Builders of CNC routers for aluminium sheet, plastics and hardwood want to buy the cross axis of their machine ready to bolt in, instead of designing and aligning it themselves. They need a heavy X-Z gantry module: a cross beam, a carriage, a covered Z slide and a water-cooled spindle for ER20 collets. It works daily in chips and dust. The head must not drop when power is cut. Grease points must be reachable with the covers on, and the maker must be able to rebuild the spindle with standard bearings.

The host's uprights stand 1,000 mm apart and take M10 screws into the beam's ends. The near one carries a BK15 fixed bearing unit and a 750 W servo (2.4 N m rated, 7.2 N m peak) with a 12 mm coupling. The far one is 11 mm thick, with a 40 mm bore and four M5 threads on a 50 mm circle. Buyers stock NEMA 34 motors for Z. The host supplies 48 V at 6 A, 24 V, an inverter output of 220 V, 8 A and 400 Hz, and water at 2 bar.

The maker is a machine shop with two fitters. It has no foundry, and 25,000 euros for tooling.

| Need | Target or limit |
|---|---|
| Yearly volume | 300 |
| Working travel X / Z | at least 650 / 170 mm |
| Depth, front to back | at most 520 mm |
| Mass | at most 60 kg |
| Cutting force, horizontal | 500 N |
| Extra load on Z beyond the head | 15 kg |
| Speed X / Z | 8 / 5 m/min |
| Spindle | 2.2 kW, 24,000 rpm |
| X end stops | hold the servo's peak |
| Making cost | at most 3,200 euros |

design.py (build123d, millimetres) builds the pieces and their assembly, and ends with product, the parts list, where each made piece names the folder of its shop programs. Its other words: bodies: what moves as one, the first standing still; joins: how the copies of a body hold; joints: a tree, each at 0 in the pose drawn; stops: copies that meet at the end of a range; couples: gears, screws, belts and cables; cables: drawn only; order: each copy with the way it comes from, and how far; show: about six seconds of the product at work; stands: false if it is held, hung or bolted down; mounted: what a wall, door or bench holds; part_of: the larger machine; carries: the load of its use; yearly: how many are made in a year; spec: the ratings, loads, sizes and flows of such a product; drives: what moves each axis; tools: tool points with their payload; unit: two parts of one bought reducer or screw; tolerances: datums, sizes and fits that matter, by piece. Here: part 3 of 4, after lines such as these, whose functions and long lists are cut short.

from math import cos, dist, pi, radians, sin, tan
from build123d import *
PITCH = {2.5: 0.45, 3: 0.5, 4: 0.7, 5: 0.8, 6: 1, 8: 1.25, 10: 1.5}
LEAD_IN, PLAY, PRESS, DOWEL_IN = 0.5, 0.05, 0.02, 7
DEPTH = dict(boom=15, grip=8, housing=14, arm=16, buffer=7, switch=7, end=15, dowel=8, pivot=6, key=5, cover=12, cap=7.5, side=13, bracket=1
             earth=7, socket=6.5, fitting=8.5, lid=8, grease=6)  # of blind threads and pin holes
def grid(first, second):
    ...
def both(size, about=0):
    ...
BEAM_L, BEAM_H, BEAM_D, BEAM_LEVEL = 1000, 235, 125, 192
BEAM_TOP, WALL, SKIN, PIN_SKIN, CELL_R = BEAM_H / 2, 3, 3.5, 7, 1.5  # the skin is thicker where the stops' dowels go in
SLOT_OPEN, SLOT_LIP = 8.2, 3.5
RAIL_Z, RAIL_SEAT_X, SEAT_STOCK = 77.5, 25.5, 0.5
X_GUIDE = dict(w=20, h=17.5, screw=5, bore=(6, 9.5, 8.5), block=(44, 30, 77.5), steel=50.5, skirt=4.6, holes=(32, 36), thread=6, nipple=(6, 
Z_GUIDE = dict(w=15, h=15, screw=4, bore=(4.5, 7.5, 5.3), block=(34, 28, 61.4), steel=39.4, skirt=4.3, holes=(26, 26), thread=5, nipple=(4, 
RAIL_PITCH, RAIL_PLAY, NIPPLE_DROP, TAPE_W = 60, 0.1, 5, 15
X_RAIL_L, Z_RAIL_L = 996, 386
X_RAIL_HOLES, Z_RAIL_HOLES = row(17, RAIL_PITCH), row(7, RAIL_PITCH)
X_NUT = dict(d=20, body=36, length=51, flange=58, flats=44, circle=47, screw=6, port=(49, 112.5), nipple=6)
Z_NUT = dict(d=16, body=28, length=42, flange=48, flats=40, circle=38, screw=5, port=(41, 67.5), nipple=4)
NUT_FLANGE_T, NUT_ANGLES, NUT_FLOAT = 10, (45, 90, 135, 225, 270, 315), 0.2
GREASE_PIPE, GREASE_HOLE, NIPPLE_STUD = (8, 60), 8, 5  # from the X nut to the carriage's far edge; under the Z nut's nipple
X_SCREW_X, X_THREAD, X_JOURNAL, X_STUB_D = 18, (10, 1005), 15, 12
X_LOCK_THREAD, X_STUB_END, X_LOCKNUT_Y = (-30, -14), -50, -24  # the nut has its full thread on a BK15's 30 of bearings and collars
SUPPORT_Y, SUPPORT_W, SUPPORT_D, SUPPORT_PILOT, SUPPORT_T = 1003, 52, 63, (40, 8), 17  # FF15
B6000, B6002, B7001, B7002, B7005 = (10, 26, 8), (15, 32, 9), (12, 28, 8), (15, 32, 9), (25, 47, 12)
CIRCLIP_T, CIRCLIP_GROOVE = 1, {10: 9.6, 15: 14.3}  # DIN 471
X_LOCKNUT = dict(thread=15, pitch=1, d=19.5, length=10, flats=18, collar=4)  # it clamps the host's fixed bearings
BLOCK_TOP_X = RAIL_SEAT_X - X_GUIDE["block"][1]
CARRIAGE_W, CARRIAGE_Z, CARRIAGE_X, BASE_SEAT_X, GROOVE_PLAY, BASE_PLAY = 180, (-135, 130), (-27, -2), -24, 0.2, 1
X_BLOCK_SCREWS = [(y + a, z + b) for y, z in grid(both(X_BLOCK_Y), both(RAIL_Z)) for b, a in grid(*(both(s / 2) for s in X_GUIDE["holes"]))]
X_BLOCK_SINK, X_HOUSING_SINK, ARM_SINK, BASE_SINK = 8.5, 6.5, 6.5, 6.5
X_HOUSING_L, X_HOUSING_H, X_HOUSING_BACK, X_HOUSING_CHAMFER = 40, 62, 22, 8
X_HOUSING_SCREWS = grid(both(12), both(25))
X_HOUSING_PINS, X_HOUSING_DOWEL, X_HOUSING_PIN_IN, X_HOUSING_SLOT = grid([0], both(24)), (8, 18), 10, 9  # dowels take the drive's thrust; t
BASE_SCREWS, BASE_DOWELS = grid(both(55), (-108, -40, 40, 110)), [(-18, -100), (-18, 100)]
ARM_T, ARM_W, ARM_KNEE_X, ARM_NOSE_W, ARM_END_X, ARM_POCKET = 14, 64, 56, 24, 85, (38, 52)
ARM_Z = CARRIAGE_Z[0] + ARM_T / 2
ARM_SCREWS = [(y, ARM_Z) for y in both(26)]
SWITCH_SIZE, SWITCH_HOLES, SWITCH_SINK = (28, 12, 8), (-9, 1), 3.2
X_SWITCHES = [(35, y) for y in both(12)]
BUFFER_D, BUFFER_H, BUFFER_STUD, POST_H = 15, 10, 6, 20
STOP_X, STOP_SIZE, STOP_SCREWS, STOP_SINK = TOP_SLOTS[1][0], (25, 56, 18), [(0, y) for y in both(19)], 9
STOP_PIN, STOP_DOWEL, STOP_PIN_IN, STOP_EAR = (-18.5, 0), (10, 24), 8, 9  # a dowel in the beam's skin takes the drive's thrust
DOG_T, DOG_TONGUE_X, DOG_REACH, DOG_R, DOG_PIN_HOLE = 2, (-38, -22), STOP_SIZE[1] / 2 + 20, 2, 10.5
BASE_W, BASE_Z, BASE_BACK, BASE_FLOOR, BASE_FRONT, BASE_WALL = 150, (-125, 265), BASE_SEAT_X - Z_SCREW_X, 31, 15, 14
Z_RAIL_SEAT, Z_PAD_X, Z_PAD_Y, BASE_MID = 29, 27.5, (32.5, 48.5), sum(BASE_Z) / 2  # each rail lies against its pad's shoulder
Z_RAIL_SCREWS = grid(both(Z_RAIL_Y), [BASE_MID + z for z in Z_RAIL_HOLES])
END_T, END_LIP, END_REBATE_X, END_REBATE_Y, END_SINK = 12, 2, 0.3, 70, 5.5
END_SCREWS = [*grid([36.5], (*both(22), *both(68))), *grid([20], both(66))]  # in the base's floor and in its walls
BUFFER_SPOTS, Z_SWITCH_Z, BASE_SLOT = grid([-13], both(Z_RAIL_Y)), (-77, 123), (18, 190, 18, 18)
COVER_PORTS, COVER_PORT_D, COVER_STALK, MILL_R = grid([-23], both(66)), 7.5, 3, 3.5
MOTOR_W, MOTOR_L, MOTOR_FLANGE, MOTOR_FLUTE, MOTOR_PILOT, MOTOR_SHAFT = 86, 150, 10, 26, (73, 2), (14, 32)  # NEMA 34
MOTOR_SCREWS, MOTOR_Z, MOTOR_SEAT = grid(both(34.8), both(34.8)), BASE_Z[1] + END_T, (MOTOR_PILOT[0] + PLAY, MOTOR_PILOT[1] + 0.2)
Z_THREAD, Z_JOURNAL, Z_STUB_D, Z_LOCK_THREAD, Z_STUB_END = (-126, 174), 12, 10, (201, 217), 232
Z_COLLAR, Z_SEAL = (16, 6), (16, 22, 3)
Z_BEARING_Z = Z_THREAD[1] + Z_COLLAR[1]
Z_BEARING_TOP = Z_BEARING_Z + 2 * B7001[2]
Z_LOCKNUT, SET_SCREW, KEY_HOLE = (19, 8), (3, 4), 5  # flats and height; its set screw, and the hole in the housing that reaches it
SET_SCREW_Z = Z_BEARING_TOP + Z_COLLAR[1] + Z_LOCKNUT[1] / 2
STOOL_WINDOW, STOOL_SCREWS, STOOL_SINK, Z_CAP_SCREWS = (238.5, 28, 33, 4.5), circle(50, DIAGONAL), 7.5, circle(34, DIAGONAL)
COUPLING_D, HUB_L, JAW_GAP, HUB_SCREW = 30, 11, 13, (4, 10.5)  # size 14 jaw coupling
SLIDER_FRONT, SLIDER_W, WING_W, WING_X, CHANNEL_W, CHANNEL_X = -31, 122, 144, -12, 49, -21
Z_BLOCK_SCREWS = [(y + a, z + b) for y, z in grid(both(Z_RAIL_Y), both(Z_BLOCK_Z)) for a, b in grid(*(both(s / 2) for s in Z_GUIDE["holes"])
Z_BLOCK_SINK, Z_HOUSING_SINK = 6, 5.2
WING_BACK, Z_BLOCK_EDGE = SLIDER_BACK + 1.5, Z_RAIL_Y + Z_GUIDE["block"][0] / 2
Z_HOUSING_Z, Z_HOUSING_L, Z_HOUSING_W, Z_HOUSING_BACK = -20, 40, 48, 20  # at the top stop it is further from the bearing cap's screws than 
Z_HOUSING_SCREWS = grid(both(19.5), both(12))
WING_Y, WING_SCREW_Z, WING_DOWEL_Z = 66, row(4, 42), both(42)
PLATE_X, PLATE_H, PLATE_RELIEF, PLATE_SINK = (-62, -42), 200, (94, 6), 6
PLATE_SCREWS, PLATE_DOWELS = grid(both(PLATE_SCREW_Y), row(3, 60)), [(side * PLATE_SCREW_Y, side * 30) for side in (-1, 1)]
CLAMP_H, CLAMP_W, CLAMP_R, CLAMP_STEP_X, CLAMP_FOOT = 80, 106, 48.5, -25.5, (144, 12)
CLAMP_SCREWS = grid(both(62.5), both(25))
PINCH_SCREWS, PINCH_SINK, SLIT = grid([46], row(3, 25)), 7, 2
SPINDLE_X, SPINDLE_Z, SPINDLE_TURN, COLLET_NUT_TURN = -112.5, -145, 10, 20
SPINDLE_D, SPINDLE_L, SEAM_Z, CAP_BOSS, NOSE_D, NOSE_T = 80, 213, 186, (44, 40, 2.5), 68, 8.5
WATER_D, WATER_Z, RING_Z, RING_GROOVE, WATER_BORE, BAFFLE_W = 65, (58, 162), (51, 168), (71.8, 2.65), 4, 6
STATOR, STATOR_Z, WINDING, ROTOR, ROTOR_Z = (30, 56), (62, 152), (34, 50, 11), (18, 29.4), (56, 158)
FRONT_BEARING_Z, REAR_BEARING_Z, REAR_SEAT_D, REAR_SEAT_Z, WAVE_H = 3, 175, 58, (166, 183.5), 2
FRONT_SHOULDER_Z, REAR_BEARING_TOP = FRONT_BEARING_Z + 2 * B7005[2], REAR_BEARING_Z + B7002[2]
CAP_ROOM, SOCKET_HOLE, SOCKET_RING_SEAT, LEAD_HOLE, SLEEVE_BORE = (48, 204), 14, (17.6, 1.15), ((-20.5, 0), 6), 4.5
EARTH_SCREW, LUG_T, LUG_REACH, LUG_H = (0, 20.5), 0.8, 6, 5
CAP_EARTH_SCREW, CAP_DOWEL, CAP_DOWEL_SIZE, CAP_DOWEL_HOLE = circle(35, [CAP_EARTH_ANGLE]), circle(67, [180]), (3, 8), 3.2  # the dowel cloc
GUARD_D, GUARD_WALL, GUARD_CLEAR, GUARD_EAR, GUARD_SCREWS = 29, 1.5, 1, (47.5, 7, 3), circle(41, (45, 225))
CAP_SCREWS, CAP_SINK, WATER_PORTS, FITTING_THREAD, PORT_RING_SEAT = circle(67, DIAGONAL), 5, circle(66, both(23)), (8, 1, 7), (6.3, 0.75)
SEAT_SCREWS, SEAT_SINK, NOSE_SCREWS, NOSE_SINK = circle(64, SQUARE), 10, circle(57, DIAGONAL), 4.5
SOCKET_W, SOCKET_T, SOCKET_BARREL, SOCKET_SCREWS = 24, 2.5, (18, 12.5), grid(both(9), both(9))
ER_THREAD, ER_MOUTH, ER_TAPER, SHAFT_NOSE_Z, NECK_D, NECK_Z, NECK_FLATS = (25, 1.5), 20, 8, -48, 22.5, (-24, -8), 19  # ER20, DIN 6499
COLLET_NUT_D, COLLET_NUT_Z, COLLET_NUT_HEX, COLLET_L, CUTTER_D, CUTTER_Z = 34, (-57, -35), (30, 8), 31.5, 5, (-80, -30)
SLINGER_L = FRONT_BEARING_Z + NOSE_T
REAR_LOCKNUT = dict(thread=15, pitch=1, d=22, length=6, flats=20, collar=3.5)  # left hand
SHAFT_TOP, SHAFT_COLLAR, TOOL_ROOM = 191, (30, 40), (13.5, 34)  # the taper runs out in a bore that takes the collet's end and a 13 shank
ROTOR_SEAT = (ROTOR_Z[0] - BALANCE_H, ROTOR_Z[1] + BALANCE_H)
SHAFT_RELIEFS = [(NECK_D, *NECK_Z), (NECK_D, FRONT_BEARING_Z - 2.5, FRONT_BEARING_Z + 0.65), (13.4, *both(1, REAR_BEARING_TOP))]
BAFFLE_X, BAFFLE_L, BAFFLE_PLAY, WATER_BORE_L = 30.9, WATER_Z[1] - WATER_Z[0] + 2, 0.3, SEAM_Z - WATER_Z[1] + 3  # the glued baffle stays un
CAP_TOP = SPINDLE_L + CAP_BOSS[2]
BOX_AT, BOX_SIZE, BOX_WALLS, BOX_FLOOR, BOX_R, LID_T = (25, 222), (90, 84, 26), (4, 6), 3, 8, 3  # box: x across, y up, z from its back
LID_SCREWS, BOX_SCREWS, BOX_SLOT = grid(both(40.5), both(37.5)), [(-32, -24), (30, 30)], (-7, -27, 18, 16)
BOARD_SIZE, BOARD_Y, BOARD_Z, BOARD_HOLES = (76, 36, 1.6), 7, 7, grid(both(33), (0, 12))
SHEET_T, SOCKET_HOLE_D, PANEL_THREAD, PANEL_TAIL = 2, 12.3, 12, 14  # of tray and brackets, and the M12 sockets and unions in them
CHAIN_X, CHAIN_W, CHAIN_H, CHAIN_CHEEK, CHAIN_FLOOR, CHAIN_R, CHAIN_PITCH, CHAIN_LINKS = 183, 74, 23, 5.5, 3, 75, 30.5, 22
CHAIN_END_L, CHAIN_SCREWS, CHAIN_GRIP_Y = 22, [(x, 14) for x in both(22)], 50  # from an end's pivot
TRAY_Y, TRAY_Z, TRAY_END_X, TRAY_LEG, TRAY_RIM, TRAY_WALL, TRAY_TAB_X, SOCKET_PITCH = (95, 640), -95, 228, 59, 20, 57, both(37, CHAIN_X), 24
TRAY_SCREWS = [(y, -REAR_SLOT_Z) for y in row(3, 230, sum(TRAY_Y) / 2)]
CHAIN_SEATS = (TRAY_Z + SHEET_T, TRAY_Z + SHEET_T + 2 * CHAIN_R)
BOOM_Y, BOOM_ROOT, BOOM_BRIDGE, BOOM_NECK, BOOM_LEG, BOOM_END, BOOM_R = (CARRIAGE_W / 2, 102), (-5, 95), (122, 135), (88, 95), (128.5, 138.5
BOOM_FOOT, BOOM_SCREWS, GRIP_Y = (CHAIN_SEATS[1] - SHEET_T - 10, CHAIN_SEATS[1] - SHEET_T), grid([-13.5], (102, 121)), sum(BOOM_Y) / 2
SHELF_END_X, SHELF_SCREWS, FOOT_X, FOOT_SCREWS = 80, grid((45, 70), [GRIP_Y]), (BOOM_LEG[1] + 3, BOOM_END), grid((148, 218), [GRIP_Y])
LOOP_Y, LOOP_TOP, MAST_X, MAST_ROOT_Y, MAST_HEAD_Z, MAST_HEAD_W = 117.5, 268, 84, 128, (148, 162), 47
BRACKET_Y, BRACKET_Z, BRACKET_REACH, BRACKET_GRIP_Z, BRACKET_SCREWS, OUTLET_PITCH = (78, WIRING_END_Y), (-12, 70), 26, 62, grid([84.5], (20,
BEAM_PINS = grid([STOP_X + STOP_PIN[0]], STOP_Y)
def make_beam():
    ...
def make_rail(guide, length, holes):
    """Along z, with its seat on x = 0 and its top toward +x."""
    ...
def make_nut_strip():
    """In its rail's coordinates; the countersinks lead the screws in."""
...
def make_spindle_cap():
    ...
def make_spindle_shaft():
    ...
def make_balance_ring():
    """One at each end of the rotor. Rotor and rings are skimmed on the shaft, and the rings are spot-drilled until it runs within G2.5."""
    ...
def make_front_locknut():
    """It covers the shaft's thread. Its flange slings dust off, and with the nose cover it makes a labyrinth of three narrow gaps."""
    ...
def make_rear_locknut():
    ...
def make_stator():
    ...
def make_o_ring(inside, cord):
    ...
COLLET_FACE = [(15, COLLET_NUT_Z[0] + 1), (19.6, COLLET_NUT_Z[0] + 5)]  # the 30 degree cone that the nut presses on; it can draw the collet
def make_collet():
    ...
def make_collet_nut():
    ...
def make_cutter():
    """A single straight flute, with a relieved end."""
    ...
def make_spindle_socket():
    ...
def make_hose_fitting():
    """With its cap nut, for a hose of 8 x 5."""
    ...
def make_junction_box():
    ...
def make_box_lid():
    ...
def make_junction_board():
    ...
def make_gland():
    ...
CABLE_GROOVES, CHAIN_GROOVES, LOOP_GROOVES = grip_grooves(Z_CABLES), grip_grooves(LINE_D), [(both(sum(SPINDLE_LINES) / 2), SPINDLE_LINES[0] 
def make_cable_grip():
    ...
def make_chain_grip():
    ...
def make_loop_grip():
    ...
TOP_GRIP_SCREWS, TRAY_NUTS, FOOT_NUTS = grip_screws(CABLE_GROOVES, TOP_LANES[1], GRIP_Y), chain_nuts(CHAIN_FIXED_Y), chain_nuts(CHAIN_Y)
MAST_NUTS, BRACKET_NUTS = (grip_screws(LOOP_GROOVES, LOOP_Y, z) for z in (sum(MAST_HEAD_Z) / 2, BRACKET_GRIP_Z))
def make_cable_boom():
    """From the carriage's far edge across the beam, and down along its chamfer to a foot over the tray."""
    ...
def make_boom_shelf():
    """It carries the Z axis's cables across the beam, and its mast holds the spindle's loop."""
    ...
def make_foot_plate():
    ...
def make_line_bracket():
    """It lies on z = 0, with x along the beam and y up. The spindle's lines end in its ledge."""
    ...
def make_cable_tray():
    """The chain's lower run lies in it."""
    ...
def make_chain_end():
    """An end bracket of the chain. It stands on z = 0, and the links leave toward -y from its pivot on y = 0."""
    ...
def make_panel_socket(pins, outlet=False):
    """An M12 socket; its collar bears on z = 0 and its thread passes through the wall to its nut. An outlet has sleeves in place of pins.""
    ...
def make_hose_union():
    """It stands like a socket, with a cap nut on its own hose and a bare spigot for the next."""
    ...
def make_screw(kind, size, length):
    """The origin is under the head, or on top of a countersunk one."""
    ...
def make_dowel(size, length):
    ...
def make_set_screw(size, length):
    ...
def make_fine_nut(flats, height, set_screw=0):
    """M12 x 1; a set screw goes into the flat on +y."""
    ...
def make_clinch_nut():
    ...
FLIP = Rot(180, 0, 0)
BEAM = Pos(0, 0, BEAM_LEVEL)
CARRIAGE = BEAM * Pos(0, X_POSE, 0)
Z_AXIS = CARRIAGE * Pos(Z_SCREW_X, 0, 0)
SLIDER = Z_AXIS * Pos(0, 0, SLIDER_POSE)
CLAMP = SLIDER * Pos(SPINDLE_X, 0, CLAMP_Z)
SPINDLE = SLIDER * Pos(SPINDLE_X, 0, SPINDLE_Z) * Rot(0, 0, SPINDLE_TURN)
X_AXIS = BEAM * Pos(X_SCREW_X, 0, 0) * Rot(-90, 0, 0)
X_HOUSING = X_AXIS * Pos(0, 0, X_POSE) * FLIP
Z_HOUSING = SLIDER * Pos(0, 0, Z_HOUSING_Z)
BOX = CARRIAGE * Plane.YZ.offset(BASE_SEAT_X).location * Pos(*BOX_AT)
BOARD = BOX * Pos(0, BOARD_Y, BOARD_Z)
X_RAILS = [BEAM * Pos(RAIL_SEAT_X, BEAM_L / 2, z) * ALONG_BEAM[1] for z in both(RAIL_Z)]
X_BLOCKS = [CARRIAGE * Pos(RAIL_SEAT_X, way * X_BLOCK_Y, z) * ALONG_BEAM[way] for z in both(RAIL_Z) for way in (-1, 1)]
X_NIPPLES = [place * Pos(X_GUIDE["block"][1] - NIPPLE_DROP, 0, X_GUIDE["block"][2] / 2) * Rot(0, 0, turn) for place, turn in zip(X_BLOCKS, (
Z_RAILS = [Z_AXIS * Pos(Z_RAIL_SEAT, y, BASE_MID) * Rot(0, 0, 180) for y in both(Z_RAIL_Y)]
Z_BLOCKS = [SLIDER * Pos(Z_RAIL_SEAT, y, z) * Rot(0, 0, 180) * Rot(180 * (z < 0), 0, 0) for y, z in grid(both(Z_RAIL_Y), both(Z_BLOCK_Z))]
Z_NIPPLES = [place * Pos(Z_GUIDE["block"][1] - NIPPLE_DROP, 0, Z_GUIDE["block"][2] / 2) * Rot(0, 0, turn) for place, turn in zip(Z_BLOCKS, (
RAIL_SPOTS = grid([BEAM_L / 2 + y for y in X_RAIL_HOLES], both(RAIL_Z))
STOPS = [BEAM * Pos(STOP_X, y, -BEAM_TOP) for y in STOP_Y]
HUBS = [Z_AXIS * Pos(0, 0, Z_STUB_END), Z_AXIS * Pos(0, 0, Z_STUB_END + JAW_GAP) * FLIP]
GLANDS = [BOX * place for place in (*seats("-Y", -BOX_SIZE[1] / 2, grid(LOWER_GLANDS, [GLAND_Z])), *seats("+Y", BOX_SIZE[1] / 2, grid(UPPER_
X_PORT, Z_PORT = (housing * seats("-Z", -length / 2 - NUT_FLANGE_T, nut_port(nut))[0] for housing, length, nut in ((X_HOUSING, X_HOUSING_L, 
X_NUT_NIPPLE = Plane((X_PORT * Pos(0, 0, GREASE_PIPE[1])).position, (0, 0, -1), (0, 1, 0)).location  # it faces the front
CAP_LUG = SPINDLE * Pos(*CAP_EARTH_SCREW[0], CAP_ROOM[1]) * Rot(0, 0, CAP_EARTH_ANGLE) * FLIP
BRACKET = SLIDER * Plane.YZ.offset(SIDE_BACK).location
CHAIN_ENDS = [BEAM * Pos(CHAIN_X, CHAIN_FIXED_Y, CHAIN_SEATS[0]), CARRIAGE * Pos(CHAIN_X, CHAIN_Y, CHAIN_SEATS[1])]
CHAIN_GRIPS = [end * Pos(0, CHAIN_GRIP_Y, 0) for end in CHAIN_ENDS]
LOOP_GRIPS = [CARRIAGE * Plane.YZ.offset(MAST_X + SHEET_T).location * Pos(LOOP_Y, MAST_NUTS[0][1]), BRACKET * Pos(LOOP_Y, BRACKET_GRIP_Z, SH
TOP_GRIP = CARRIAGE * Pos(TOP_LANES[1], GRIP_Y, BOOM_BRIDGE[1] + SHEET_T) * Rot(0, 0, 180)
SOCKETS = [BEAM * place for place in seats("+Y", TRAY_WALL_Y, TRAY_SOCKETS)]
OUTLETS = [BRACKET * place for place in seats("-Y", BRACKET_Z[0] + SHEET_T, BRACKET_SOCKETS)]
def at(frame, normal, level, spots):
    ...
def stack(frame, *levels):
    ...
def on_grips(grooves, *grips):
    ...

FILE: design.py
# name: standard, thread, length, and where each one bears
SCREWS = {
    "X rail screw": ("ISO4762", 5, 20, at(BEAM, "-X", RAIL_SEAT_X - X_GUIDE["h"] + X_GUIDE["bore"][2], RAIL_SPOTS)),
    "X block screw": ("ISO4762", 5, 16, at(CARRIAGE, "-X", BASE_SEAT_X + X_BLOCK_SINK, X_BLOCK_SCREWS)),
    "X nut screw": ("ISO4762", 6, 20, at(X_HOUSING, "-Z", -X_HOUSING_L / 2 - NUT_FLANGE_T, nut_holes(X_NUT))),
    "X housing screw": ("ISO4762", 6, 25, at(CARRIAGE, "-X", BASE_SEAT_X + X_HOUSING_SINK, X_HOUSING_SCREWS)),
    "Arm screw": ("ISO4762", 6, 25, at(CARRIAGE, "-X", BASE_SEAT_X + ARM_SINK, ARM_SCREWS)),
    "X switch screw": ("ISO4762", 3, 10, at(CARRIAGE, "+Z", ARM_Z + ARM_T / 2 - SWITCH_SINK, X_SWITCH_SCREWS)),
    "Stop screw": ("ISO4762", 6, 20, [place for stop in STOPS for place in at(stop, "-Z", STOP_SINK - STOP_SIZE[2] - DOG_T, STOP_SCREWS)]),
    "Base screw": ("ISO4762", 6, 20, at(Z_AXIS, "-X", BASE_FLOOR + BASE_SINK, BASE_SCREWS)),
    "Z rail screw": ("ISO4762", 4, 20, at(Z_AXIS, "-X", Z_RAIL_SEAT - Z_GUIDE["h"] + Z_GUIDE["bore"][2], Z_RAIL_SCREWS)),
    "Z switch screw": ("ISO4762", 3, 10, at(Z_AXIS, "-X", BASE_FLOOR - SWITCH_SIZE[2] + SWITCH_SINK, Z_SWITCH_SCREWS)),
    "Top plate screw": ("ISO4762", 5, 20, at(Z_AXIS, "+Z", MOTOR_Z - END_SINK, END_SCREWS)),
    "Bottom plate screw": ("ISO4762", 5, 20, at(Z_AXIS, "-Z", BASE_Z[0] - END_T + END_SINK, END_SCREWS)),
    "Bearing housing screw": ("ISO4762", 5, 12, at(Z_AXIS, "+Z", MOTOR_Z - STOOL_SINK, STOOL_SCREWS)),
    "Bearing cap screw": ("ISO4762", 3, 10, at(Z_AXIS, "-Z", Z_THREAD[1], Z_CAP_SCREWS)),
    "Z nut screw": ("ISO4762", 5, 20, at(Z_HOUSING, "-Z", -Z_HOUSING_L / 2 - NUT_FLANGE_T, nut_holes(Z_NUT))),
    "Hub screw": ("ISO4762", 3, 12, [place for hub in HUBS for place in at(hub, "-X", -HUB_SCREW[0], [(HUB_SCREW[1], -HUB_L / 2)])]),
    "Motor screw": ("ISO4762", 6, 20, at(Z_AXIS, "+Z", MOTOR_Z + MOTOR_FLANGE, MOTOR_SCREWS)),
    "Upper cover screw": ("ISO10642", 4, 20, at(Z_AXIS, "+Z", MOTOR_Z, COVER_PORTS)),
    "Lower cover screw": ("ISO10642", 4, 20, at(Z_AXIS, "-Z", BASE_Z[0] - END_T, COVER_PORTS)),
    "Z block screw": ("ISO4762", 4, 30, at(SLIDER, "-X", SLIDER_FRONT + Z_BLOCK_SINK, Z_BLOCK_SCREWS)),
    "Z housing screw": ("ISO4762", 5, 16, at(Z_HOUSING, "-X", SLIDER_FRONT + Z_HOUSING_SINK, Z_HOUSING_SCREWS)),
    "Wing screw": ("ISO4762", 5, 22, at(SLIDER, "-X", WING_X, grid(both(WING_Y), WING_SCREW_Z))),
    "Plate screw": ("ISO4762", 6, 25, at(SLIDER, "-X", PLATE_X[0] + PLATE_SINK, PLATE_SCREWS)),
    "Clamp foot screw": ("ISO4762", 8, 30, at(CLAMP, "-X", CLAMP_BACK - CLAMP_FOOT[1], CLAMP_SCREWS)),
    "Pinch screw": ("ISO4762", 6, 30, at(CLAMP, "-X", CLAMP_STEP_X + PINCH_SINK, PINCH_SCREWS)),
    "Seat screw": ("ISO4762", 4, 30, at(SPINDLE, "-Z", SEAT_SINK, SEAT_SCREWS)),
    "Nose screw": ("ISO4762", 4, 12, at(SPINDLE, "-Z", NOSE_SINK - NOSE_T, NOSE_SCREWS)),
    "Cap screw": ("ISO4762", 4, 30, at(SPINDLE, "+Z", SPINDLE_L - CAP_SINK, CAP_SCREWS)),
    "Earth screw": ("ISO7045", 3, 6, at(SPINDLE, "+Z", REAR_SEAT_Z[1] + LUG_T, [EARTH_SCREW])),
    "Cap earth screw": ("ISO7045", 3, 6, stack(CAP_LUG, LUG_T)),
    "Guard screw": ("ISO7045", 3, 8, at(SPINDLE, "+Z", REAR_SEAT_Z[1] + GUARD_EAR[2], GUARD_SCREWS)),
    "Socket screw": ("ISO7045", 2.5, 8, at(SPINDLE, "+Z", CAP_TOP + SOCKET_T, SOCKET_SCREWS)),
    "Box screw": ("ISO4762", 4, 12, at(BOX, "+Z", BOX_FLOOR, BOX_SCREWS)),
    "Board screw": ("ISO7045", 3, 8, at(BOARD, "+Z", BOARD_SIZE[2], BOARD_HOLES)),
    "Lid screw": ("ISO7380", 3, 10, at(BOX, "+Z", BOX_SIZE[2] + LID_T, LID_SCREWS)),
    "Boom screw": ("ISO4762", 6, 25, at(CARRIAGE, "+Y", BOOM_Y[1], BOOM_SCREWS)),
    "Shelf screw": ("ISO7380", 4, 8, at(CARRIAGE, "+Z", BOOM_BRIDGE[1] + SHEET_T, SHELF_SCREWS)),
    "Foot screw": ("ISO7380", 4, 8, at(CARRIAGE, "+Z", CHAIN_SEATS[1], FOOT_SCREWS)),
    "Bracket screw": ("ISO7380", 5, 10, at(BRACKET, "+Z", SHEET_T, BRACKET_SCREWS)),
    "Tray screw": ("ISO7380", 6, 12, at(BEAM, "+X", BEAM_D + SHEET_T, TRAY_SCREWS)),
    "Chain screw": ("ISO7380", 4, 8, [place for end in CHAIN_ENDS for place in at(end, "+Z", CHAIN_FLOOR, CHAIN_SCREWS)]),
    "Top grip screw": ("ISO4762", 4, 16, on_grips(CABLE_GROOVES, TOP_GRIP)),
    **{f"{name} grip screw": ("ISO4762", 4, 12, on_grips(CHAIN_GROOVES, grip)) for name, grip in zip(("Tray", "Foot"), CHAIN_GRIPS)},
    **{f"{name} grip screw": ("ISO4762", 4, 12, on_grips(LOOP_GROOVES, grip)) for name, grip in zip(("Mast", "Bracket"), LOOP_GRIPS)},
}


def copies(piece, places):
    return [place * piece for place in places]


def screws(name):
    return copies(make_screw(*SCREWS[name][:3]), SCREWS[name][3])


if __name__ == "__main__":
    t_nut, buffer, switch, clinch_nut = make_slot_nut(15.5, 14, 6, 6, 2.5), make_buffer(), make_switch(), make_clinch_nut()
    chain_end, union, panel_nut = make_chain_end(), make_hose_union(), make_fine_nut(18, 6)
    dowel, short_dowel = make_dowel(5, 16), make_dowel(5, 12)
    z_bearings, front_bearings = stack(Z_AXIS, Z_BEARING_Z, Z_BEARING_Z + B7001[2]), stack(SPINDLE, FRONT_BEARING_Z, FRONT_BEARING_Z + B7005[2])
    assembly = Compound(children=[
        BEAM * make_beam(),  # Beam-1
        *copies(make_rail(X_GUIDE, X_RAIL_L, X_RAIL_HOLES), X_RAILS),  # X rail
        *copies(make_nut_strip(), X_RAILS),  # Nut strip
        *screws("X rail screw"),  # X rail screw
        *copies(make_rail_tape(), X_RAILS),  # Rail tape
        X_AXIS * make_x_screw(),  # X ball screw-1
        X_AXIS * Pos(0, 0, X_LOCKNUT_Y + X_LOCKNUT["length"]) * FLIP * Rot(0, 0, 90) * make_x_locknut(),  # X locknut-1
        X_AXIS * Pos(0, 0, SUPPORT_Y) * make_x_support(),  # X support-1
        X_AXIS * Pos(0, 0, X_THREAD[1]) * make_inner_ring(B6002),  # X bearing inner ring-1
        X_AXIS * Pos(0, 0, X_THREAD[1]) * make_outer_ring(B6002, sealed=True),  # X bearing outer ring-1
        X_AXIS * Pos(0, 0, X_THREAD[1] + B6002[2]) * make_circlip(B6002[0]),  # X circlip-1
        *copies(make_x_dog(), [STOPS[0] * Pos(0, 0, -DOG_T), STOPS[1] * FLIP]),  # X dog
        *copies(make_x_stop(), [stop * Pos(0, 0, -DOG_T) * FLIP for stop in STOPS]),  # X stop
        *copies(make_dowel(*STOP_DOWEL), at(BEAM, "-Z", STOP_PIN_IN - BEAM_TOP, BEAM_PINS)),  # Stop dowel
        *copies(t_nut, [stop * Pos(x, y, SLOT_LIP) * FLIP * Rot(0, 0, 90) for stop in STOPS for x, y in STOP_SCREWS]),  # Stop T-nut
        *screws("Stop screw"),  # Stop screw
        BEAM * make_cable_tray(),  # Cable tray-1
        *copies(t_nut, [BEAM * Plane((BEAM_D - SLOT_LIP, y, z), (0, 1, 0), (1, 0, 0)).location for y, z in TRAY_SCREWS]),  # Tray T-nut
        *screws("Tray screw"),  # Tray screw
        *copies(clinch_nut, at(BEAM, "-Z", TRAY_Z, TRAY_NUTS)),  # Clinch nut
        CHAIN_ENDS[0] * chain_end,  # Chain fixed end-1
        CHAIN_ENDS[1] * chain_end,  # Chain moving end-1
        *screws("Chain screw"),  # Chain screw
        *copies(make_chain_grip(), CHAIN_GRIPS),  # Chain grip
        *screws("Tray grip screw"),  # Tray grip screw
        SOCKETS[0] * make_panel_socket(4),  # Power socket-1
        *copies(union, SOCKETS[1:3]),  # Tray union
        SOCKETS[3] * make_panel_socket(4),  # Motor socket-1
        SOCKETS[4] * make_panel_socket(8),  # Encoder socket-1
        SOCKETS[5] * make_panel_socket(12),  # Signal socket-1
        *copies(panel_nut, [place * Pos(0, 0, SHEET_T) for place in SOCKETS]),  # Socket nut

        *copies(make_guide_block(X_GUIDE), X_BLOCKS),  # X block
        *copies(make_nipple(X_GUIDE["nipple"][0]), X_NIPPLES),  # X nipple
        X_HOUSING * Pos(0, 0, -X_HOUSING_L / 2) * make_ball_nut(X_NUT),  # X ball nut-1
        X_HOUSING * make_x_nut_housing(),  # X nut housing-1
        *copies(make_dowel(*X_HOUSING_DOWEL), at(CARRIAGE, "-X", BLOCK_TOP_X + X_HOUSING_PIN_IN, X_HOUSING_PINS)),  # Housing dowel
        *screws("X nut screw"),  # X nut screw
        X_PORT * make_grease_pipe(),  # Grease pipe-1
        X_NUT_NIPPLE * make_nipple(X_NUT["nipple"]),  # X nut nipple-1
        CARRIAGE * make_carriage(),  # Carriage plate-1
        *screws("X block screw"),  # X block screw
        *screws("X housing screw"),  # X housing screw
        CARRIAGE * Pos(0, 0, ARM_Z) * make_striker_arm(),  # Striker arm-1
        *screws("Arm screw"),  # Arm screw
        *copies(buffer, [*at(CARRIAGE, "-Y", -ARM_NOSE_W / 2, [(STOP_X, ARM_Z)]), *at(CARRIAGE, "+Y", ARM_NOSE_W / 2, [(STOP_X, ARM_Z)])]),  # X buffer
        *copies(switch, [CARRIAGE * Pos(x, y, ARM_Z + ARM_T / 2 - SWITCH_SIZE[2]) for x, y in X_SWITCHES]),  # X limit switch
        *screws("X switch screw"),  # X switch screw
        *copies(make_dowel(6, 20), at(CARRIAGE, "-X", BASE_SEAT_X + 10, BASE_DOWELS)),  # Base dowel
        Z_AXIS * make_z_base(),  # Z base-1
        *screws("Base screw"),  # Base screw
        *copies(make_rail(Z_GUIDE, Z_RAIL_L, Z_RAIL_HOLES), Z_RAILS),  # Z rail
        *screws("Z rail screw"),  # Z rail screw
        *copies(switch, [Z_AXIS * Plane((BASE_FLOOR, 0, z), (0, 0, -1), (-1, 0, 0)).location for z in Z_SWITCH_Z]),  # Z limit switch
        *screws("Z switch screw"),  # Z switch screw
        Z_AXIS * Pos(0, 0, BASE_Z[1]) * make_z_top_plate(),  # Z top plate-1
        Z_AXIS * Pos(0, 0, BASE_Z[0]) * make_z_bottom_plate(),  # Z bottom plate-1
        *screws("Top plate screw"),  # Top plate screw
        *screws("Bottom plate screw"),  # Bottom plate screw
        *copies(make_set_screw(4, 2 * BUFFER_STUD), at(Z_AXIS, "-Z", BASE_Z[1] - BUFFER_STUD, BUFFER_SPOTS)),  # Post stud
        *copies(make_buffer_post(), at(Z_AXIS, "-Z", BASE_Z[1], BUFFER_SPOTS)),  # Buffer post
        *copies(buffer, at(Z_AXIS, "-Z", BASE_Z[1] - POST_H, BUFFER_SPOTS)),  # Top buffer
        *copies(buffer, at(Z_AXIS, "+Z", BASE_Z[0], BUFFER_SPOTS)),  # Bottom buffer
        Z_AXIS * make_z_bearing_housing(),  # Z bearing housing-1
        *screws("Bearing housing screw"),  # Bearing housing screw
        Z_AXIS * Pos(0, 0, Z_THREAD[1]) * make_z_bearing_cap(),  # Z bearing cap-1
        *screws("Bearing cap screw"),  # Bearing cap screw
        *copies(make_lip_seal(), stack(Z_AXIS, Z_THREAD[1] + 1, Z_BEARING_TOP + 1)),  # Lip seal
        *copies(make_inner_ring(B7001), z_bearings),  # Z thrust bearing inner ring
        *copies(make_outer_ring(B7001), z_bearings),  # Z thrust bearing outer ring
        *copies(make_z_collar(), stack(Z_AXIS, Z_THREAD[1], Z_BEARING_TOP)),  # Z collar
        Z_AXIS * Pos(0, 0, Z_BEARING_TOP + Z_COLLAR[1]) * Rot(0, 0, 90) * make_fine_nut(*Z_LOCKNUT, SET_SCREW[0]),  # Z locknut-1
        *copies(make_set_screw(*SET_SCREW), at(Z_AXIS, "-X", -Z_JOURNAL / 2 - SET_SCREW[1], [(0, SET_SCREW_Z)])),  # Set screw
        Z_AXIS * make_z_screw(),  # Z ball screw-1
        Z_AXIS * Pos(0, 0, Z_THREAD[0] - B6000[2]) * make_inner_ring(B6000),  # Z foot bearing inner ring-1
        Z_AXIS * Pos(0, 0, Z_THREAD[0] - B6000[2]) * make_outer_ring(B6000, sealed=True),  # Z foot bearing outer ring-1
        Z_AXIS * Pos(0, 0, Z_THREAD[0] - B6000[2] - CIRCLIP_T) * make_circlip(B6000[0]),  # Z circlip-1
        HUBS[0] * make_coupling_hub(Z_STUB_D, 45),  # Screw hub-1
        HUBS[0] * make_coupling_spider(),  # Coupling spider-1
        HUBS[1] * make_coupling_hub(MOTOR_SHAFT[0], 45),  # Motor hub-1
        *screws("Hub screw"),  # Hub screw
        Z_AXIS * Pos(0, 0, MOTOR_Z) * make_motor(),  # Z motor-1
        Z_AXIS * Pos(0, 0, MOTOR_Z) * make_motor_rotor(),  # Z motor rotor-1
        *screws("Motor screw"),  # Motor screw
        Z_AXIS * Pos(0, 0, BASE_MID) * make_z_cover(),  # Z cover-1
        *screws("Upper cover screw"),  # Upper cover screw
        *screws("Lower cover screw"),  # Lower cover screw
        BOX * make_junction_box(),  # Junction box-1
        *screws("Box screw"),  # Box screw
        BOARD * make_junction_board(),  # Junction board-1
        *screws("Board screw"),  # Board screw
        *copies(make_gland(), GLANDS),  # Cable gland
        BOX * Pos(0, 0, BOX_SIZE[2]) * make_box_lid(),  # Box lid-1
        *screws("Lid screw"),  # Lid screw
        CARRIAGE * make_cable_boom(),  # Cable boom-1
        *screws("Boom screw"),  # Boom screw
        CARRIAGE * make_boom_shelf(),  # Boom shelf-1
        *copies(clinch_nut, at(CARRIAGE, "-X", MAST_X, MAST_NUTS)),  # Mast nut
        *screws("Shelf screw"),  # Shelf screw
        CARRIAGE * Pos(0, 0, BOOM_FOOT[1]) * make_foot_plate(),  # Foot plate-1
        *copies(clinch_nut, at(CARRIAGE, "-Z", BOOM_FOOT[1], FOOT_NUTS)),  # Foot nut
        *screws("Foot screw"),  # Foot screw
        *screws("Foot grip screw"),  # Foot grip screw
        TOP_GRIP * make_cable_grip(),  # Cable grip-1
        *screws("Top grip screw"),  # Top grip screw
        *copies(make_loop_grip(), LOOP_GRIPS),  # Loop grip
        *screws("Mast grip screw"),  # Mast grip screw

        *copies(make_guide_block(Z_GUIDE), Z_BLOCKS),  # Z block
        *copies(make_nipple(Z_GUIDE["nipple"][0]), Z_NIPPLES),  # Z nipple
        Z_HOUSING * Pos(0, 0, -Z_HOUSING_L / 2) * make_ball_nut(Z_NUT),  # Z ball nut-1
        Z_HOUSING * make_z_nut_housing(),  # Z nut housing-1
        *screws("Z nut screw"),  # Z nut screw
        Z_PORT * make_funnel_nipple(),  # Z nut nipple-1
        SLIDER * make_z_slider(),  # Z slider-1
        *screws("Z block screw"),  # Z block screw
        *screws("Z housing screw"),  # Z housing screw
        *copies(make_side_block(), [SLIDER * FLIP, SLIDER]),  # Side block
        *copies(dowel, at(SLIDER, "-X", WING_BACK + 8, grid(both(WING_Y), WING_DOWEL_Z))),  # Wing dowel
        *screws("Wing screw"),  # Wing screw
        BRACKET * make_line_bracket(),  # Line bracket-1
        *screws("Bracket screw"),  # Bracket screw
        *copies(clinch_nut, at(BRACKET, "-Z", 0, BRACKET_NUTS)),  # Bracket nut
        *screws("Bracket grip screw"),  # Bracket grip screw
        OUTLETS[0] * make_panel_socket(4, outlet=True),  # Power outlet-1
        *copies(union, OUTLETS[1:]),  # Bracket union
        *copies(panel_nut, [place * Pos(0, 0, SHEET_T) for place in OUTLETS]),  # Outlet nut
        *copies(short_dowel, at(SLIDER, "-X", PLATE_X[1] + DOWEL_IN, PLATE_DOWELS)),  # Plate dowel
        SLIDER * make_spindle_plate(),  # Spindle plate-1
        *copies(short_dowel, at(SLIDER, "-X", PLATE_X[0] + DOWEL_IN, PLATE_CLAMP_DOWELS)),  # Clamp dowel
        *screws("Plate screw"),  # Plate screw
        CLAMP * make_clamp(),  # Spindle clamp-1
        *screws("Clamp foot screw"),  # Clamp foot screw
        *screws("Pinch screw"),  # Pinch screw

        SPINDLE * make_spindle_shell(),  # Spindle shell-1
        SPINDLE * make_water_jacket(),  # Water jacket-1
        SPINDLE * Plane((BAFFLE_X, 0, sum(WATER_Z) / 2), (0, 0, 1), (1, 0, 0)).location * make_baffle(),  # Baffle-1
        *copies(make_o_ring(71, 2), stack(SPINDLE, *RING_Z)),  # Jacket O-ring
        *copies(make_o_ring(4, 1), at(SPINDLE, "+Z", SEAM_Z - PORT_RING_SEAT[1] / 2, WATER_PORTS)),  # Port O-ring
        *copies(make_dowel(*CAP_DOWEL_SIZE), at(SPINDLE, "+Z", SEAM_Z - CAP_DOWEL_SIZE[1] / 2, CAP_DOWEL)),  # Cap dowel
        SPINDLE * make_stator(),  # Spindle stator-1
        SPINDLE * make_front_seat(),  # Front bearing seat-1
        *screws("Seat screw"),  # Seat screw
        SPINDLE * make_nose_cover(),  # Nose cover-1
        *screws("Nose screw"),  # Nose screw
        SPINDLE * make_rear_seat(),  # Rear bearing seat-1
        SPINDLE * Pos(*LEAD_HOLE[0], REAR_SEAT_Z[0]) * make_ring(SLEEVE_BORE, LEAD_HOLE[1] + 0.1, REAR_SEAT_Z[1] - REAR_SEAT_Z[0] + 2),  # Lead sleeve-1
        SPINDLE * Pos(*EARTH_SCREW, REAR_SEAT_Z[1]) * make_earth_lug(),  # Earth lug-1
        *screws("Earth screw"),  # Earth screw
        SPINDLE * make_lead_guard(),  # Lead guard-1
        *screws("Guard screw"),  # Guard screw
        SPINDLE * Pos(0, 0, REAR_BEARING_Z - WAVE_H) * make_ring(26.5, B7002[1] - 0.5, WAVE_H),  # Wave spring-1
        SPINDLE * make_spindle_cap(),  # Spindle cap-1
        *screws("Cap screw"),  # Cap screw
        CAP_LUG * make_ring_lug(),  # Cap earth lug-1
        *screws("Cap earth screw"),  # Cap earth screw
        SPINDLE * Pos(0, 0, CAP_TOP - SOCKET_RING_SEAT[1] / 2) * make_o_ring(SOCKET_HOLE, 1.5),  # Socket O-ring-1
        SPINDLE * Pos(0, 0, CAP_TOP) * make_spindle_socket(),  # Spindle socket-1
        *screws("Socket screw"),  # Socket screw
        *copies(make_hose_fitting(), at(SPINDLE, "+Z", SPINDLE_L, WATER_PORTS)),  # Hose fitting
        SPINDLE * make_spindle_shaft(),  # Spindle shaft-1
        SPINDLE * Pos(0, 0, ROTOR_Z[0]) * make_ring(*ROTOR, ROTOR_Z[1] - ROTOR_Z[0]),  # Spindle rotor-1
        *copies(make_balance_ring(), stack(SPINDLE, ROTOR_SEAT[0], ROTOR_Z[1])),  # Balance ring
        *copies(make_inner_ring(B7005), front_bearings),  # Front bearing inner ring
        *copies(make_outer_ring(B7005, 12, sealed=True), front_bearings),  # Front bearing outer ring
        SPINDLE * Pos(0, 0, REAR_BEARING_Z) * make_inner_ring(B7002),  # Rear bearing inner ring-1
        SPINDLE * Pos(0, 0, REAR_BEARING_Z) * make_outer_ring(B7002),  # Rear bearing outer ring-1

        SPINDLE * Pos(0, 0, FRONT_BEARING_Z) * FLIP * make_front_locknut(),  # Front locknut-1
        SPINDLE * Pos(0, 0, REAR_BEARING_TOP) * make_rear_locknut(),  # Rear locknut-1
        SPINDLE * make_collet(),  # Collet-1
        SPINDLE * Rot(0, 0, COLLET_NUT_TURN) * make_collet_nut(),  # Collet nut-1
        SPINDLE * make_cutter(),  # Cutter-1
    ])


# ================================================================ product
def made(folder, material, finish, **more):
    return {"folder": folder, "material": material, "finish": finish, **more}


def bought(name, finish, material="steel", **more):
    return {"bought": name, "finish": finish, "material": material, **more}


def thread(d, pitch, start, end, male=False):
    return {"male": male, "d": d, "pitch": pitch, "from": list(start), "to": list(end)}


def block_threads(guide):
    (_, h, length), size = guide["block"], guide["screw"]
    top = [thread(size, PITCH[size], (h, y, z), (h - guide["thread"], y, z)) for y, z in grid(*(both(s / 2) for s in guide["holes"]))]
    return [*top, thread(*guide["nipple"], (h - NIPPLE_DROP, 0, length / 2), (h - NIPPLE_DROP, 0, length / 2 - DEPTH["grease"]))]


def port_thread(nut):
    size, (place,) = nut["nipple"], nut_port(nut)
    return [thread(size, PITCH[size], (*place, -NUT_FLANGE_T), (*place, DEPTH["grease"] - NUT_FLANGE_T))]


def axial(d, pitch, z0, z1, male=False):
    return thread(d, pitch, (0, 0, z0), (0, 0, z1), male)


def bearing(name, designation, grams):
    return {f"{name} inner ring": bought(designation, "steel", grams=0.35 * grams), f"{name} outer ring": bought(designation, "steel", grams=0.65 * grams)}


PLATE, PROFILE, SHEET, FREE_CUTTING = "aluminium 6061-T6", "aluminium 6063-T6", "aluminium 5052-H32", "free-cutting steel 11SMnPb30"
STEEL_SHEET = "steel DC01"
CLEAR, BLACK, GREY = "aluminium", "#202226 anodised aluminium", "#767f8a anodised aluminium"
X_SCREW_SET, Z_SCREW_SET = "ball screw SFU2005 x 1067 with nut, grease port in the flange's face", "ball screw SFU1605 x 369 with nut, grease port in the flange's face"
MOTOR = "closed-loop stepper motor NEMA 34, 4.5 N m, 48 V 6 A, with 1000-line encoder and 24 V power-off brake"
COUPLING = "backlash-free jaw coupling size 14 with clamp hubs, bores 10 and 14"
BUILT_IN_MOTOR = "frameless induction motor 56 x 90, 2.2 kW, 220 V 8 A, 400 Hz, potted, with a thermal protector in its star point"
HUB_THREAD = [thread(3, PITCH[3], (0.5, HUB_SCREW[1], -HUB_L / 2), (9, HUB_SCREW[1], -HUB_L / 2))]
BUFFER = bought("rubber buffer 15 x 10 with M4 stud", "black rubber", "rubber", grams=5, threads=[axial(4, PITCH[4], 0, -BUFFER_STUD, True)])
SWITCH = bought("inductive proximity switch, flat, 24 V 0.2 W, PNP, 5 mm range", "#e08a1e plastic", "PBT-GF30", grams=15)
CHAIN_END = bought(f"energy chain 17 x 63, R{CHAIN_R}, {CHAIN_LINKS} links of {CHAIN_PITCH}, with separators and end brackets", "black plastic", "PA6-GF30")
PANEL_THREADS = [axial(PANEL_THREAD, 1, 0, 16, True)]
UNION = bought("bulkhead hose union M12 x 1 for 8 x 5 hose", "chrome", "brass", threads=PANEL_THREADS)
T_NUT = bought("T-slot nut M6, slot 8", "zinc steel", threads=[axial(6, PITCH[6], 2.5, -6)])

PIECES = {
    "Beam": made("beam", PROFILE, CLEAR),
    "Nut strip": made("nut_strip", "steel C45", "zinc steel"),
    "X support": made("x_support", "steel C45", "blackened steel"),
    "X locknut": made("x_locknut", FREE_CUTTING, "blackened steel", threads=[axial(X_JOURNAL, 1, 0, X_LOCKNUT["length"])]),
    "X stop": made("x_stop", PLATE, BLACK),
    "X dog": made("x_dog", STEEL_SHEET, "zinc steel"),
    "X nut housing": made("x_nut_housing", PLATE, CLEAR),
    "Carriage plate": made("carriage_plate", PLATE, BLACK),
    "Striker arm": made("striker_arm", PLATE, BLACK),
    "Z base": made("z_base", PROFILE, CLEAR),
    "Z top plate": made("z_top_plate", PLATE, BLACK),
    "Z bottom plate": made("z_bottom_plate", PLATE, BLACK),
    "Buffer post": made("buffer_post", PLATE, CLEAR),
    "Z cover": made("z_cover", PROFILE, CLEAR),
    "Z bearing housing": made("z_bearing_housing", PLATE, BLACK),
    "Z bearing cap": made("z_bearing_cap", FREE_CUTTING, "blackened steel"),
    "Z collar": made("z_collar", FREE_CUTTING, "blackened steel"),
    "Z nut housing": made("z_nut_housing", PLATE, CLEAR),
    "Z slider": made("z_slider", PLATE, BLACK),
    "Side block": made("side_block", PLATE, BLACK),
    "Spindle plate": made("spindle_plate", PLATE, CLEAR),
    "Spindle clamp": made("spindle_clamp", PROFILE, GREY),
    "Spindle shell": made("spindle_shell", "stainless steel 304", "stainless steel"),
    "Water jacket": made("water_jacket", PLATE, CLEAR),
    "Baffle": made("baffle", SHEET, CLEAR),
    "Front bearing seat": made("front_bearing_seat", "stainless steel 303", "stainless steel"),
    "Rear bearing seat": made("rear_bearing_seat", FREE_CUTTING, "blackened steel"),
    "Lead guard": made("lead_guard", "PA12", "white plastic"),
    "Balance ring": made("balance_ring", "brass C360", "brass"),
    "Nose cover": made("nose_cover", "stainless steel 303", "stainless steel"),
    "Spindle cap": made("spindle_cap", "stainless steel 303", "stainless steel"),
    "Spindle shaft": made("spindle_shaft", "alloy steel 42CrMo4", "steel", threads=[  # the upper thread and the rear locknut's are left-handed
        axial(*ER_THREAD, SHAFT_NOSE_Z, NECK_Z[0], True), axial(*ER_THREAD, NECK_Z[1], SHAFT_RELIEFS[1][1], True), axial(B7002[0], 1, SHAFT_RELIEFS[2][2], SHAFT_TOP, True)]),
    "Front locknut": made("front_locknut", FREE_CUTTING, "blackened steel", threads=[axial(*ER_THREAD, 0, SLINGER_L)]),
    "Rear locknut": made("rear_locknut", FREE_CUTTING, "blackened steel", threads=[axial(B7002[0], 1, 0, REAR_LOCKNUT["length"])]),
    "Junction box": made("junction_box", PLATE, BLACK),
    "Box lid": made("box_lid", "acrylic", "clear"),
    "Junction board": made("junction_board", "FR4", "green plastic"),
    "Cable boom": made("cable_boom", PLATE, BLACK),
    "Cable tray": made("cable_tray", SHEET, CLEAR),
    "Boom shelf": made("boom_shelf", STEEL_SHEET, "zinc steel"),
    "Foot plate": made("foot_plate", STEEL_SHEET, "zinc steel"),
    "Line bracket": made("line_bracket", STEEL_SHEET, "zinc steel"),
    "Cable grip": made("cable_grip", PLATE, BLACK),
    "Chain grip": made("chain_grip", PLATE, BLACK),
    "Loop grip": made("loop_grip", PLATE, BLACK),

    "X rail": bought("linear guide rail HGR20 x 996", "steel", grams=2200),
    "X block": bought("linear guide block HGH20CA, with wipers for cover tape", "steel", grams=300, threads=block_threads(X_GUIDE)),
    "X nipple": bought("grease nipple M6 x 0.75, 67.5 degrees", "chrome", "brass", threads=[axial(*X_GUIDE["nipple"], 0, -NIPPLE_STUD, True)]),
    "Z nipple": bought("grease nipple M4, 67.5 degrees", "chrome", "brass", threads=[axial(*Z_GUIDE["nipple"], 0, -NIPPLE_STUD, True)]),
    "X nut nipple": bought("grease nipple M6 x 1, 67.5 degrees", "chrome", "brass", threads=[axial(6, PITCH[6], 0, -NIPPLE_STUD, True)]),
    "Z nut nipple": bought("funnel grease nipple M4, DIN 3405", "chrome", "brass", threads=[axial(4, PITCH[4], 0, -NIPPLE_STUD, True)]),
    "Grease pipe": bought("grease nipple extension M6 x 1, 60 long", "chrome", "brass", threads=[
        axial(6, PITCH[6], 0, -NIPPLE_STUD, True), axial(6, PITCH[6], GREASE_PIPE[1], GREASE_PIPE[1] - DEPTH["grease"])]),
    "Rail tape": bought("self-adhesive steel cover tape for size 20 rails, 15 x 0.3", "steel", "stainless spring steel 301"),
    "X ball screw": bought(X_SCREW_SET, "steel", threads=[axial(X_JOURNAL, 1, *X_LOCK_THREAD, True)]),
    "X ball nut": bought(X_SCREW_SET, "steel", grams=330, threads=port_thread(X_NUT)),
    "X circlip": bought("retaining ring DIN 471 15 x 1", "blackened steel", "spring steel", flexible=True),
    "Z rail": bought("linear guide rail HGR15 x 386", "steel", grams=560),
    "Z block": bought("linear guide block HGH15CA", "steel", grams=180, threads=block_threads(Z_GUIDE)),
    "Z ball screw": bought(Z_SCREW_SET, "steel", threads=[axial(Z_JOURNAL, 1, *Z_LOCK_THREAD, True)]),
    "Z ball nut": bought(Z_SCREW_SET, "steel", grams=170, threads=port_thread(Z_NUT)),
    "Z circlip": bought("retaining ring DIN 471 10 x 1", "blackened steel", "spring steel", flexible=True),
    **bearing("X bearing", "deep groove ball bearing 6002-2RS, 15 x 32 x 9", 30),
    **bearing("Z foot bearing", "deep groove ball bearing 6000-2RS, 10 x 26 x 8", 19),
    **bearing("Z thrust bearing", "angular contact ball bearing 7001A, 12 x 28 x 8, one of a pair preloaded face to face", 21),
    **bearing("Front bearing", "angular contact ball bearing 7005C-2RZ P4, 25 x 47 x 12, greased and sealed, one of a pair preloaded back to back", 75),
    **bearing("Rear bearing", "angular contact ball bearing 7002C P4, 15 x 32 x 9", 30),
    "Lip seal": bought("shaft seal G 16 x 22 x 3, NBR", "black rubber", "rubber NBR"),
    "Screw hub": bought(COUPLING, "aluminium", "aluminium", threads=HUB_THREAD),
    "Motor hub": bought(COUPLING, "aluminium", "aluminium", threads=HUB_THREAD),
    "Coupling spider": bought(COUPLING, "#c0281e plastic", "TPU"),
    "Z motor": bought(MOTOR, "#1c1c1e paint", grams=3000),
    "Z motor rotor": bought(MOTOR, "steel", grams=900),
    "X buffer": BUFFER, "Bottom buffer": BUFFER, "Top buffer": BUFFER,
    "X limit switch": SWITCH, "Z limit switch": SWITCH, "Stop T-nut": T_NUT, "Tray T-nut": T_NUT,
    "Spindle stator": bought(BUILT_IN_MOTOR, "copper", grams=1250),
    "Spindle rotor": bought(BUILT_IN_MOTOR, "steel", grams=310),
    "Wave spring": bought("wave spring 31.5 x 26.5, free height 4, 90 N at 2", "steel", "spring steel"),
    "Jacket O-ring": {"bought": "ORING 71x2"}, "Port O-ring": {"bought": "ORING 4x1"}, "Socket O-ring": {"bought": "ORING 14x1.5"},
    "Lead sleeve": bought("silicone sleeve 6 x 4.5", "white rubber", "silicone"),
    "Earth lug": bought("toothed flag terminal M3, 1 mm2", "chrome", "brass"),
    "Cap earth lug": bought("toothed ring terminal M3, 1 mm2", "chrome", "brass"),
    "Collet": bought("spring collet ER20, 5 mm", "steel", "spring steel"),
    "Collet nut": bought("collet nut ER20 A, M25 x 1.5", "steel", threads=[axial(*ER_THREAD, COLLET_NUT_Z[1], COLLET_FACE[1][1])]),
    "Cutter": bought("carbide router cutter 5 x 50, one flute", "steel"),
    "Spindle socket": bought("flange socket, 4 pins, 500 V 10 A", "chrome", "brass", grams=25),
    "Hose fitting": bought("hose fitting M8 x 1 for 8 x 5 hose, with sealed thread", "chrome", "brass", threads=[axial(*FITTING_THREAD[:2], 0, -FITTING_THREAD[2], True)]),
    **{name: bought(f"panel socket M12, {kind}", "chrome", "brass", grams=18, threads=PANEL_THREADS) for name, kind in (
        ("Power socket", "S-coded, 4 pins, 630 V 12 A"), ("Power outlet", "S-coded, 4 sleeves, 630 V 12 A"), ("Motor socket", "T-coded, 4 pins, 63 V 12 A"),
        ("Encoder socket", "A-coded, 8 pins, 30 V 2 A"), ("Signal socket", "A-coded, 12 pins, 30 V 1.5 A"))},
    "Tray union": UNION, "Bracket union": UNION, "Chain fixed end": CHAIN_END, "Chain moving end": CHAIN_END,
    "Z locknut": bought("bearing locknut M12 x 1, hexagon 19 x 8, tapped for a set screw", "blackened steel", threads=[
        axial(Z_JOURNAL, 1, 0, Z_LOCKNUT[1]), thread(SET_SCREW[0], PITCH[SET_SCREW[0]], *((0, size / 2, Z_LOCKNUT[1] / 2) for size in (Z_LOCKNUT[0], Z_JOURNAL)))]),
    "Set screw": {"bought": "ISO4026 M{}x{}".format(*SET_SCREW)}, "Post stud": {"bought": f"ISO4026 M4x{2 * BUFFER_STUD}"},
    **{name: {"bought": "ISO4035 M12x1"} for name in ("Socket nut", "Outlet nut")},
    **{name: {"bought": "CLINCH M4"} for name in ("Clinch nut", "Foot nut", "Mast nut", "Bracket nut")},
    "Cable gland": {"bought": "GLAND M12"},  # their inserts suit the leads: the first has two holes
    "Base dowel": {"bought": "ISO2338 6x20"}, "Wing dowel": {"bought": "ISO2338 5x16"},
    "Housing dowel": {"bought": "ISO2338 {}x{}".format(*X_HOUSING_DOWEL)},
    "Stop dowel": {"bought": "ISO2338 {}x{}".format(*STOP_DOWEL)}, "Cap dowel": {"bought": "ISO2338 {}x{}".format(*CAP_DOWEL_SIZE)},
    "Plate dowel": {"bought": "ISO2338 5x12"}, "Clamp dowel": {"bought": "ISO2338 5x12"},
    **{name: {"bought": f"{kind} M{size}x{length}", "finish": "stainless steel"} for name, (kind, size, length, _) in SCREWS.items()},
    "Arm screw": {"bought": "{} M{}x{} 12.9".format(*SCREWS["Arm screw"]), "finish": "blackened steel"},  # high-tensile: they hold the arm when the drive stalls against a stop
}

COUNT = {"Socket nut": len(SOCKETS), **{name: len(screw[3]) for name, screw in SCREWS.items()},
         **dict.fromkeys(("X block", "X nipple", "Z block", "Z nipple", "Stop T-nut", "Wing dowel", "Clinch nut", "Foot nut"), 4),
         **dict.fromkeys(("Tray T-nut", "Outlet nut", "Cable gland"), 3),
         **dict.fromkeys(("X rail", "Nut strip", "Rail tape", "Z rail", "X dog", "X stop", "Stop dowel", "X buffer", "Post stud", "Buffer post", "Top buffer", "Bottom buffer",
                          "X limit switch", "Z limit switch", "Base dowel", "Housing dowel", "Plate dowel", "Lip seal", "Z collar", "Side block", "Jacket O-ring", "Port O-ring", "Hose fitting",
                          "Balance ring", "Z thrust bearing inner ring", "Z thrust bearing outer ring", "Front bearing inner ring", "Front bearing outer ring",
                          "Chain grip", "Loop grip", "Mast nut", "Bracket nut", "Tray union", "Bracket union"), 2)}


def every(*names):
    """All copies of these pieces; a name that ends in a number is that copy alone."""
    return [copy for name in names for copy in ([name] if name[-1].isdigit() or name[0] == "@" else [f"{name}-{k + 1}" for k in range(COUNT.get(name, 1))])]


def put(names, way=None, travel=0, **more):
    step = {"put": every(*names.split(", ")), **more}
    return {**step, "from": way, "travel": travel} if way else step


def group(name, *steps):
    return {"group": name, "steps": list(steps)}


def spot(frame, *point):
    return [round(v, 3) for v in (frame * Pos(*point)).position]


FRONT, BACK, NEAR, FAR, ABOVE, BELOW = [-1, 0, 0], [1, 0, 0], [0, -1, 0], [0, 1, 0], [0, 0, 1], [0, 0, -1]
SPINDLE_SIDE = [cos(radians(SPINDLE_TURN)), sin(radians(SPINDLE_TURN)), 0]

ORDER = [
    put("Beam"), put("Nut strip, Stop T-nut, Tray T-nut", NEAR, 1010), put("X rail", FRONT, 40), put("X rail screw", FRONT, 50), put("Rail tape", FRONT, 20),
    put("X block", NEAR, 420), put("X nipple-1, X nipple-3", NEAR, 10), put("X nipple-2, X nipple-4", FAR, 10),
    group("X screw", put("X ball screw, X ball nut"), put("X nut housing", NEAR, 400), put("Housing dowel", FRONT, 20), put("X nut screw", FAR, 30), put("Grease pipe", FAR, 15),
          put("X nut nipple", FAR, 10), put("X locknut", NEAR, 45), put("X bearing inner ring, X bearing outer ring", FAR, 20), put("X circlip", FAR, 10)),
    put("@X screw", FRONT, 70), put("X support", FAR, 30),
    group("carriage", put("Carriage plate"), put("Base dowel", FRONT, 20),
          group("arm", put("Striker arm"), put("X limit switch", ABOVE, 15), put("X switch screw", ABOVE, 20), put("X buffer-1", NEAR, 15), put("X buffer-2", FAR, 15)),
          put("@arm", BACK, 20), put("Arm screw", FRONT, 45)),
    put("@carriage", FRONT, 110), put("X block screw, X housing screw", FRONT, 40),
    put("X dog", BELOW, 5, path=[[0, 0, -1], [0, 0, -30]]),
    group("near stop", put("X stop-1"), put("Stop dowel-1", ABOVE, 20)), put("@near stop", BELOW, 30),
    group("far stop", put("X stop-2"), put("Stop dowel-2", ABOVE, 20)), put("@far stop", BELOW, 30), put("Stop screw", BELOW, 40),
    group("Z base", put("Z base"), put("Z limit switch, Z rail", FRONT, 30), put("Z rail screw, Z switch screw", FRONT, 40)),
    put("@Z base", FRONT, 40), put("Base screw", FRONT, 50), put("Z block", ABOVE, 320),
    put("Z nipple-1, Z nipple-3", BELOW, 6), put("Z nipple-2, Z nipple-4", ABOVE, 6),
    group("Z drive", put("Z ball screw, Z ball nut"), put("Z nut nipple", BELOW, 10), put("Z nut housing", ABOVE, 250), put("Z nut screw", BELOW, 30),
          group("bearing cap", put("Z bearing cap"), put("Lip seal-1", ABOVE, 10)), put("Z collar-1", ABOVE, 70), put("@bearing cap", ABOVE, 70),
          put("Z thrust bearing inner ring-1, Z thrust bearing outer ring-1", ABOVE, 60), put("Z thrust bearing inner ring-2, Z thrust bearing outer ring-2", ABOVE, 60),
          group("bearing housing", put("Z bearing housing"), put("Lip seal-2", BELOW, 30)), put("@bearing housing", ABOVE, 70), put("Bearing cap screw", BELOW, 20),
          put("Z collar-2", ABOVE, 80), put("Z locknut", ABOVE, 80), put("Set screw", FRONT, 25),
          put("Z foot bearing inner ring, Z foot bearing outer ring", BELOW, 20), put("Z circlip", BELOW, 10),
          put("Z top plate", ABOVE, 20), put("Bearing housing screw", ABOVE, 30), put("Post stud", BELOW, 15), put("Buffer post", BELOW, 15), put("Top buffer", BELOW, 15)),
    put("@Z drive", ABOVE, 420),
    group("line bracket", put("Line bracket"), put("Bracket nut", FRONT, 10), put("Power outlet, Bracket union", ABOVE, 30), put("Outlet nut", BELOW, 30),
          put("Loop grip-2", BACK, 20), put("Bracket grip screw", BACK, 25)),
    group("slider", put("Z slider"), group("near side", put("Side block-1"), put("Wing dowel-1, Wing dowel-2", FRONT, 20)), put("@near side", BACK, 60),
          group("far side", put("Side block-2"), put("Wing dowel-3, Wing dowel-4", FRONT, 20)), put("@far side", BACK, 60), put("Wing screw", FRONT, 45),
          put("@line bracket", BACK, 20), put("Bracket screw", BACK, 20)),
    put("@slider", FRONT, 90), put("Z block screw, Z housing screw", FRONT, 45),
    put("Top plate screw", ABOVE, 35),  # tightened with the slider at the top, so that the nut sets the fixed bearings on its own axis
    put("Screw hub, Coupling spider, Motor hub", ABOVE, 70), put("Z motor, Z motor rotor", ABOVE, 45), put("Motor screw", ABOVE, 30), put("Hub screw", FRONT, 40),
    put("Z cover", FRONT, 60), put("Upper cover screw", ABOVE, 30),
    group("bottom plate", put("Z bottom plate"), put("Bottom buffer", ABOVE, 15)), put("@bottom plate", BELOW, 30),
    put("Bottom plate screw", BELOW, 35), put("Lower cover screw", BELOW, 30),  # tightened with the slider at the bottom
    put("Plate dowel", FRONT, 20), put("Spindle plate", FRONT, 20), put("Plate screw", FRONT, 40), put("Clamp dowel", FRONT, 20), put("Spindle clamp", FRONT, 20), put("Clamp foot screw", FRONT, 40),
    group("spindle", put("Water jacket"), put("Spindle stator", ABOVE, 150), put("Rear bearing seat", ABOVE, 30), put("Lead sleeve", ABOVE, 25),
          put("Earth lug", ABOVE, 10), put("Earth screw", ABOVE, 15), put("Cap dowel", ABOVE, 10),
          put("Jacket O-ring-1", BELOW, 30), put("Jacket O-ring-2", ABOVE, 30), put("Baffle", SPINDLE_SIDE, 15),
          group("shell", put("Spindle shell"), put("Front bearing seat", BELOW, 45)), put("@shell", BELOW, 165), put("Seat screw", BELOW, 50),
          group("rotor", put("Spindle shaft"), put("Balance ring-1", ABOVE, 150), put("Spindle rotor", ABOVE, 145), put("Balance ring-2", ABOVE, 40),  # then skimmed and balanced
                put("Front bearing inner ring-2, Front bearing outer ring-2", BELOW, 85), put("Front bearing inner ring-1, Front bearing outer ring-1", BELOW, 75)),
          put("@rotor", BELOW, 200), put("Nose cover", BELOW, 60), put("Nose screw", BELOW, 25), put("Front locknut", BELOW, 60), put("Wave spring", ABOVE, 30),
          put("Rear bearing inner ring, Rear bearing outer ring", ABOVE, 30), put("Rear locknut", ABOVE, 20), put("Lead guard", ABOVE, 15), put("Guard screw", ABOVE, 15),
          put("Port O-ring", ABOVE, 10), group("cap", put("Spindle cap"), put("Cap earth lug", BELOW, 25), put("Cap earth screw", BELOW, 30)),
          put("@cap", ABOVE, 20), put("Cap screw", ABOVE, 45), put("Socket O-ring", ABOVE, 10), put("Spindle socket", ABOVE, 15), put("Socket screw", ABOVE, 20),
          put("Hose fitting", ABOVE, 15)),
    put("@spindle", ABOVE, 170), put("Pinch screw", FRONT, 45), put("Collet", BELOW, 35), put("Collet nut", BELOW, 30), put("Cutter", BELOW, 35),
    group("junction box", put("Junction box"), put("Cable gland-1, Cable gland-2", BELOW, 15), put("Cable gland-3", ABOVE, 15)),
    put("@junction box", BACK, 30), put("Box screw", BACK, 45), put("Junction board", BACK, 30), put("Board screw", BACK, 35), put("Box lid", BACK, 10), put("Lid screw", BACK, 20),
    put("Cable boom", ABOVE, 100), put("Boom screw", FAR, 30),
    group("shelf", put("Boom shelf"), put("Mast nut", FRONT, 10)), put("@shelf", ABOVE, 10), put("Shelf screw", ABOVE, 15),
    group("foot", put("Foot plate"), put("Foot nut", BELOW, 10)), put("@foot", ABOVE, 30), put("Foot screw", ABOVE, 15),
    group("tray", put("Cable tray"), put("Clinch nut", BELOW, 10), put("Power socket, Tray union, Motor socket, Encoder socket, Signal socket", NEAR, 30), put("Socket nut", FAR, 30)),
    put("@tray", BACK, 20), put("Tray screw", BACK, 25), put("Chain fixed end, Chain moving end", ABOVE, 30), put("Chain screw", ABOVE, 30),
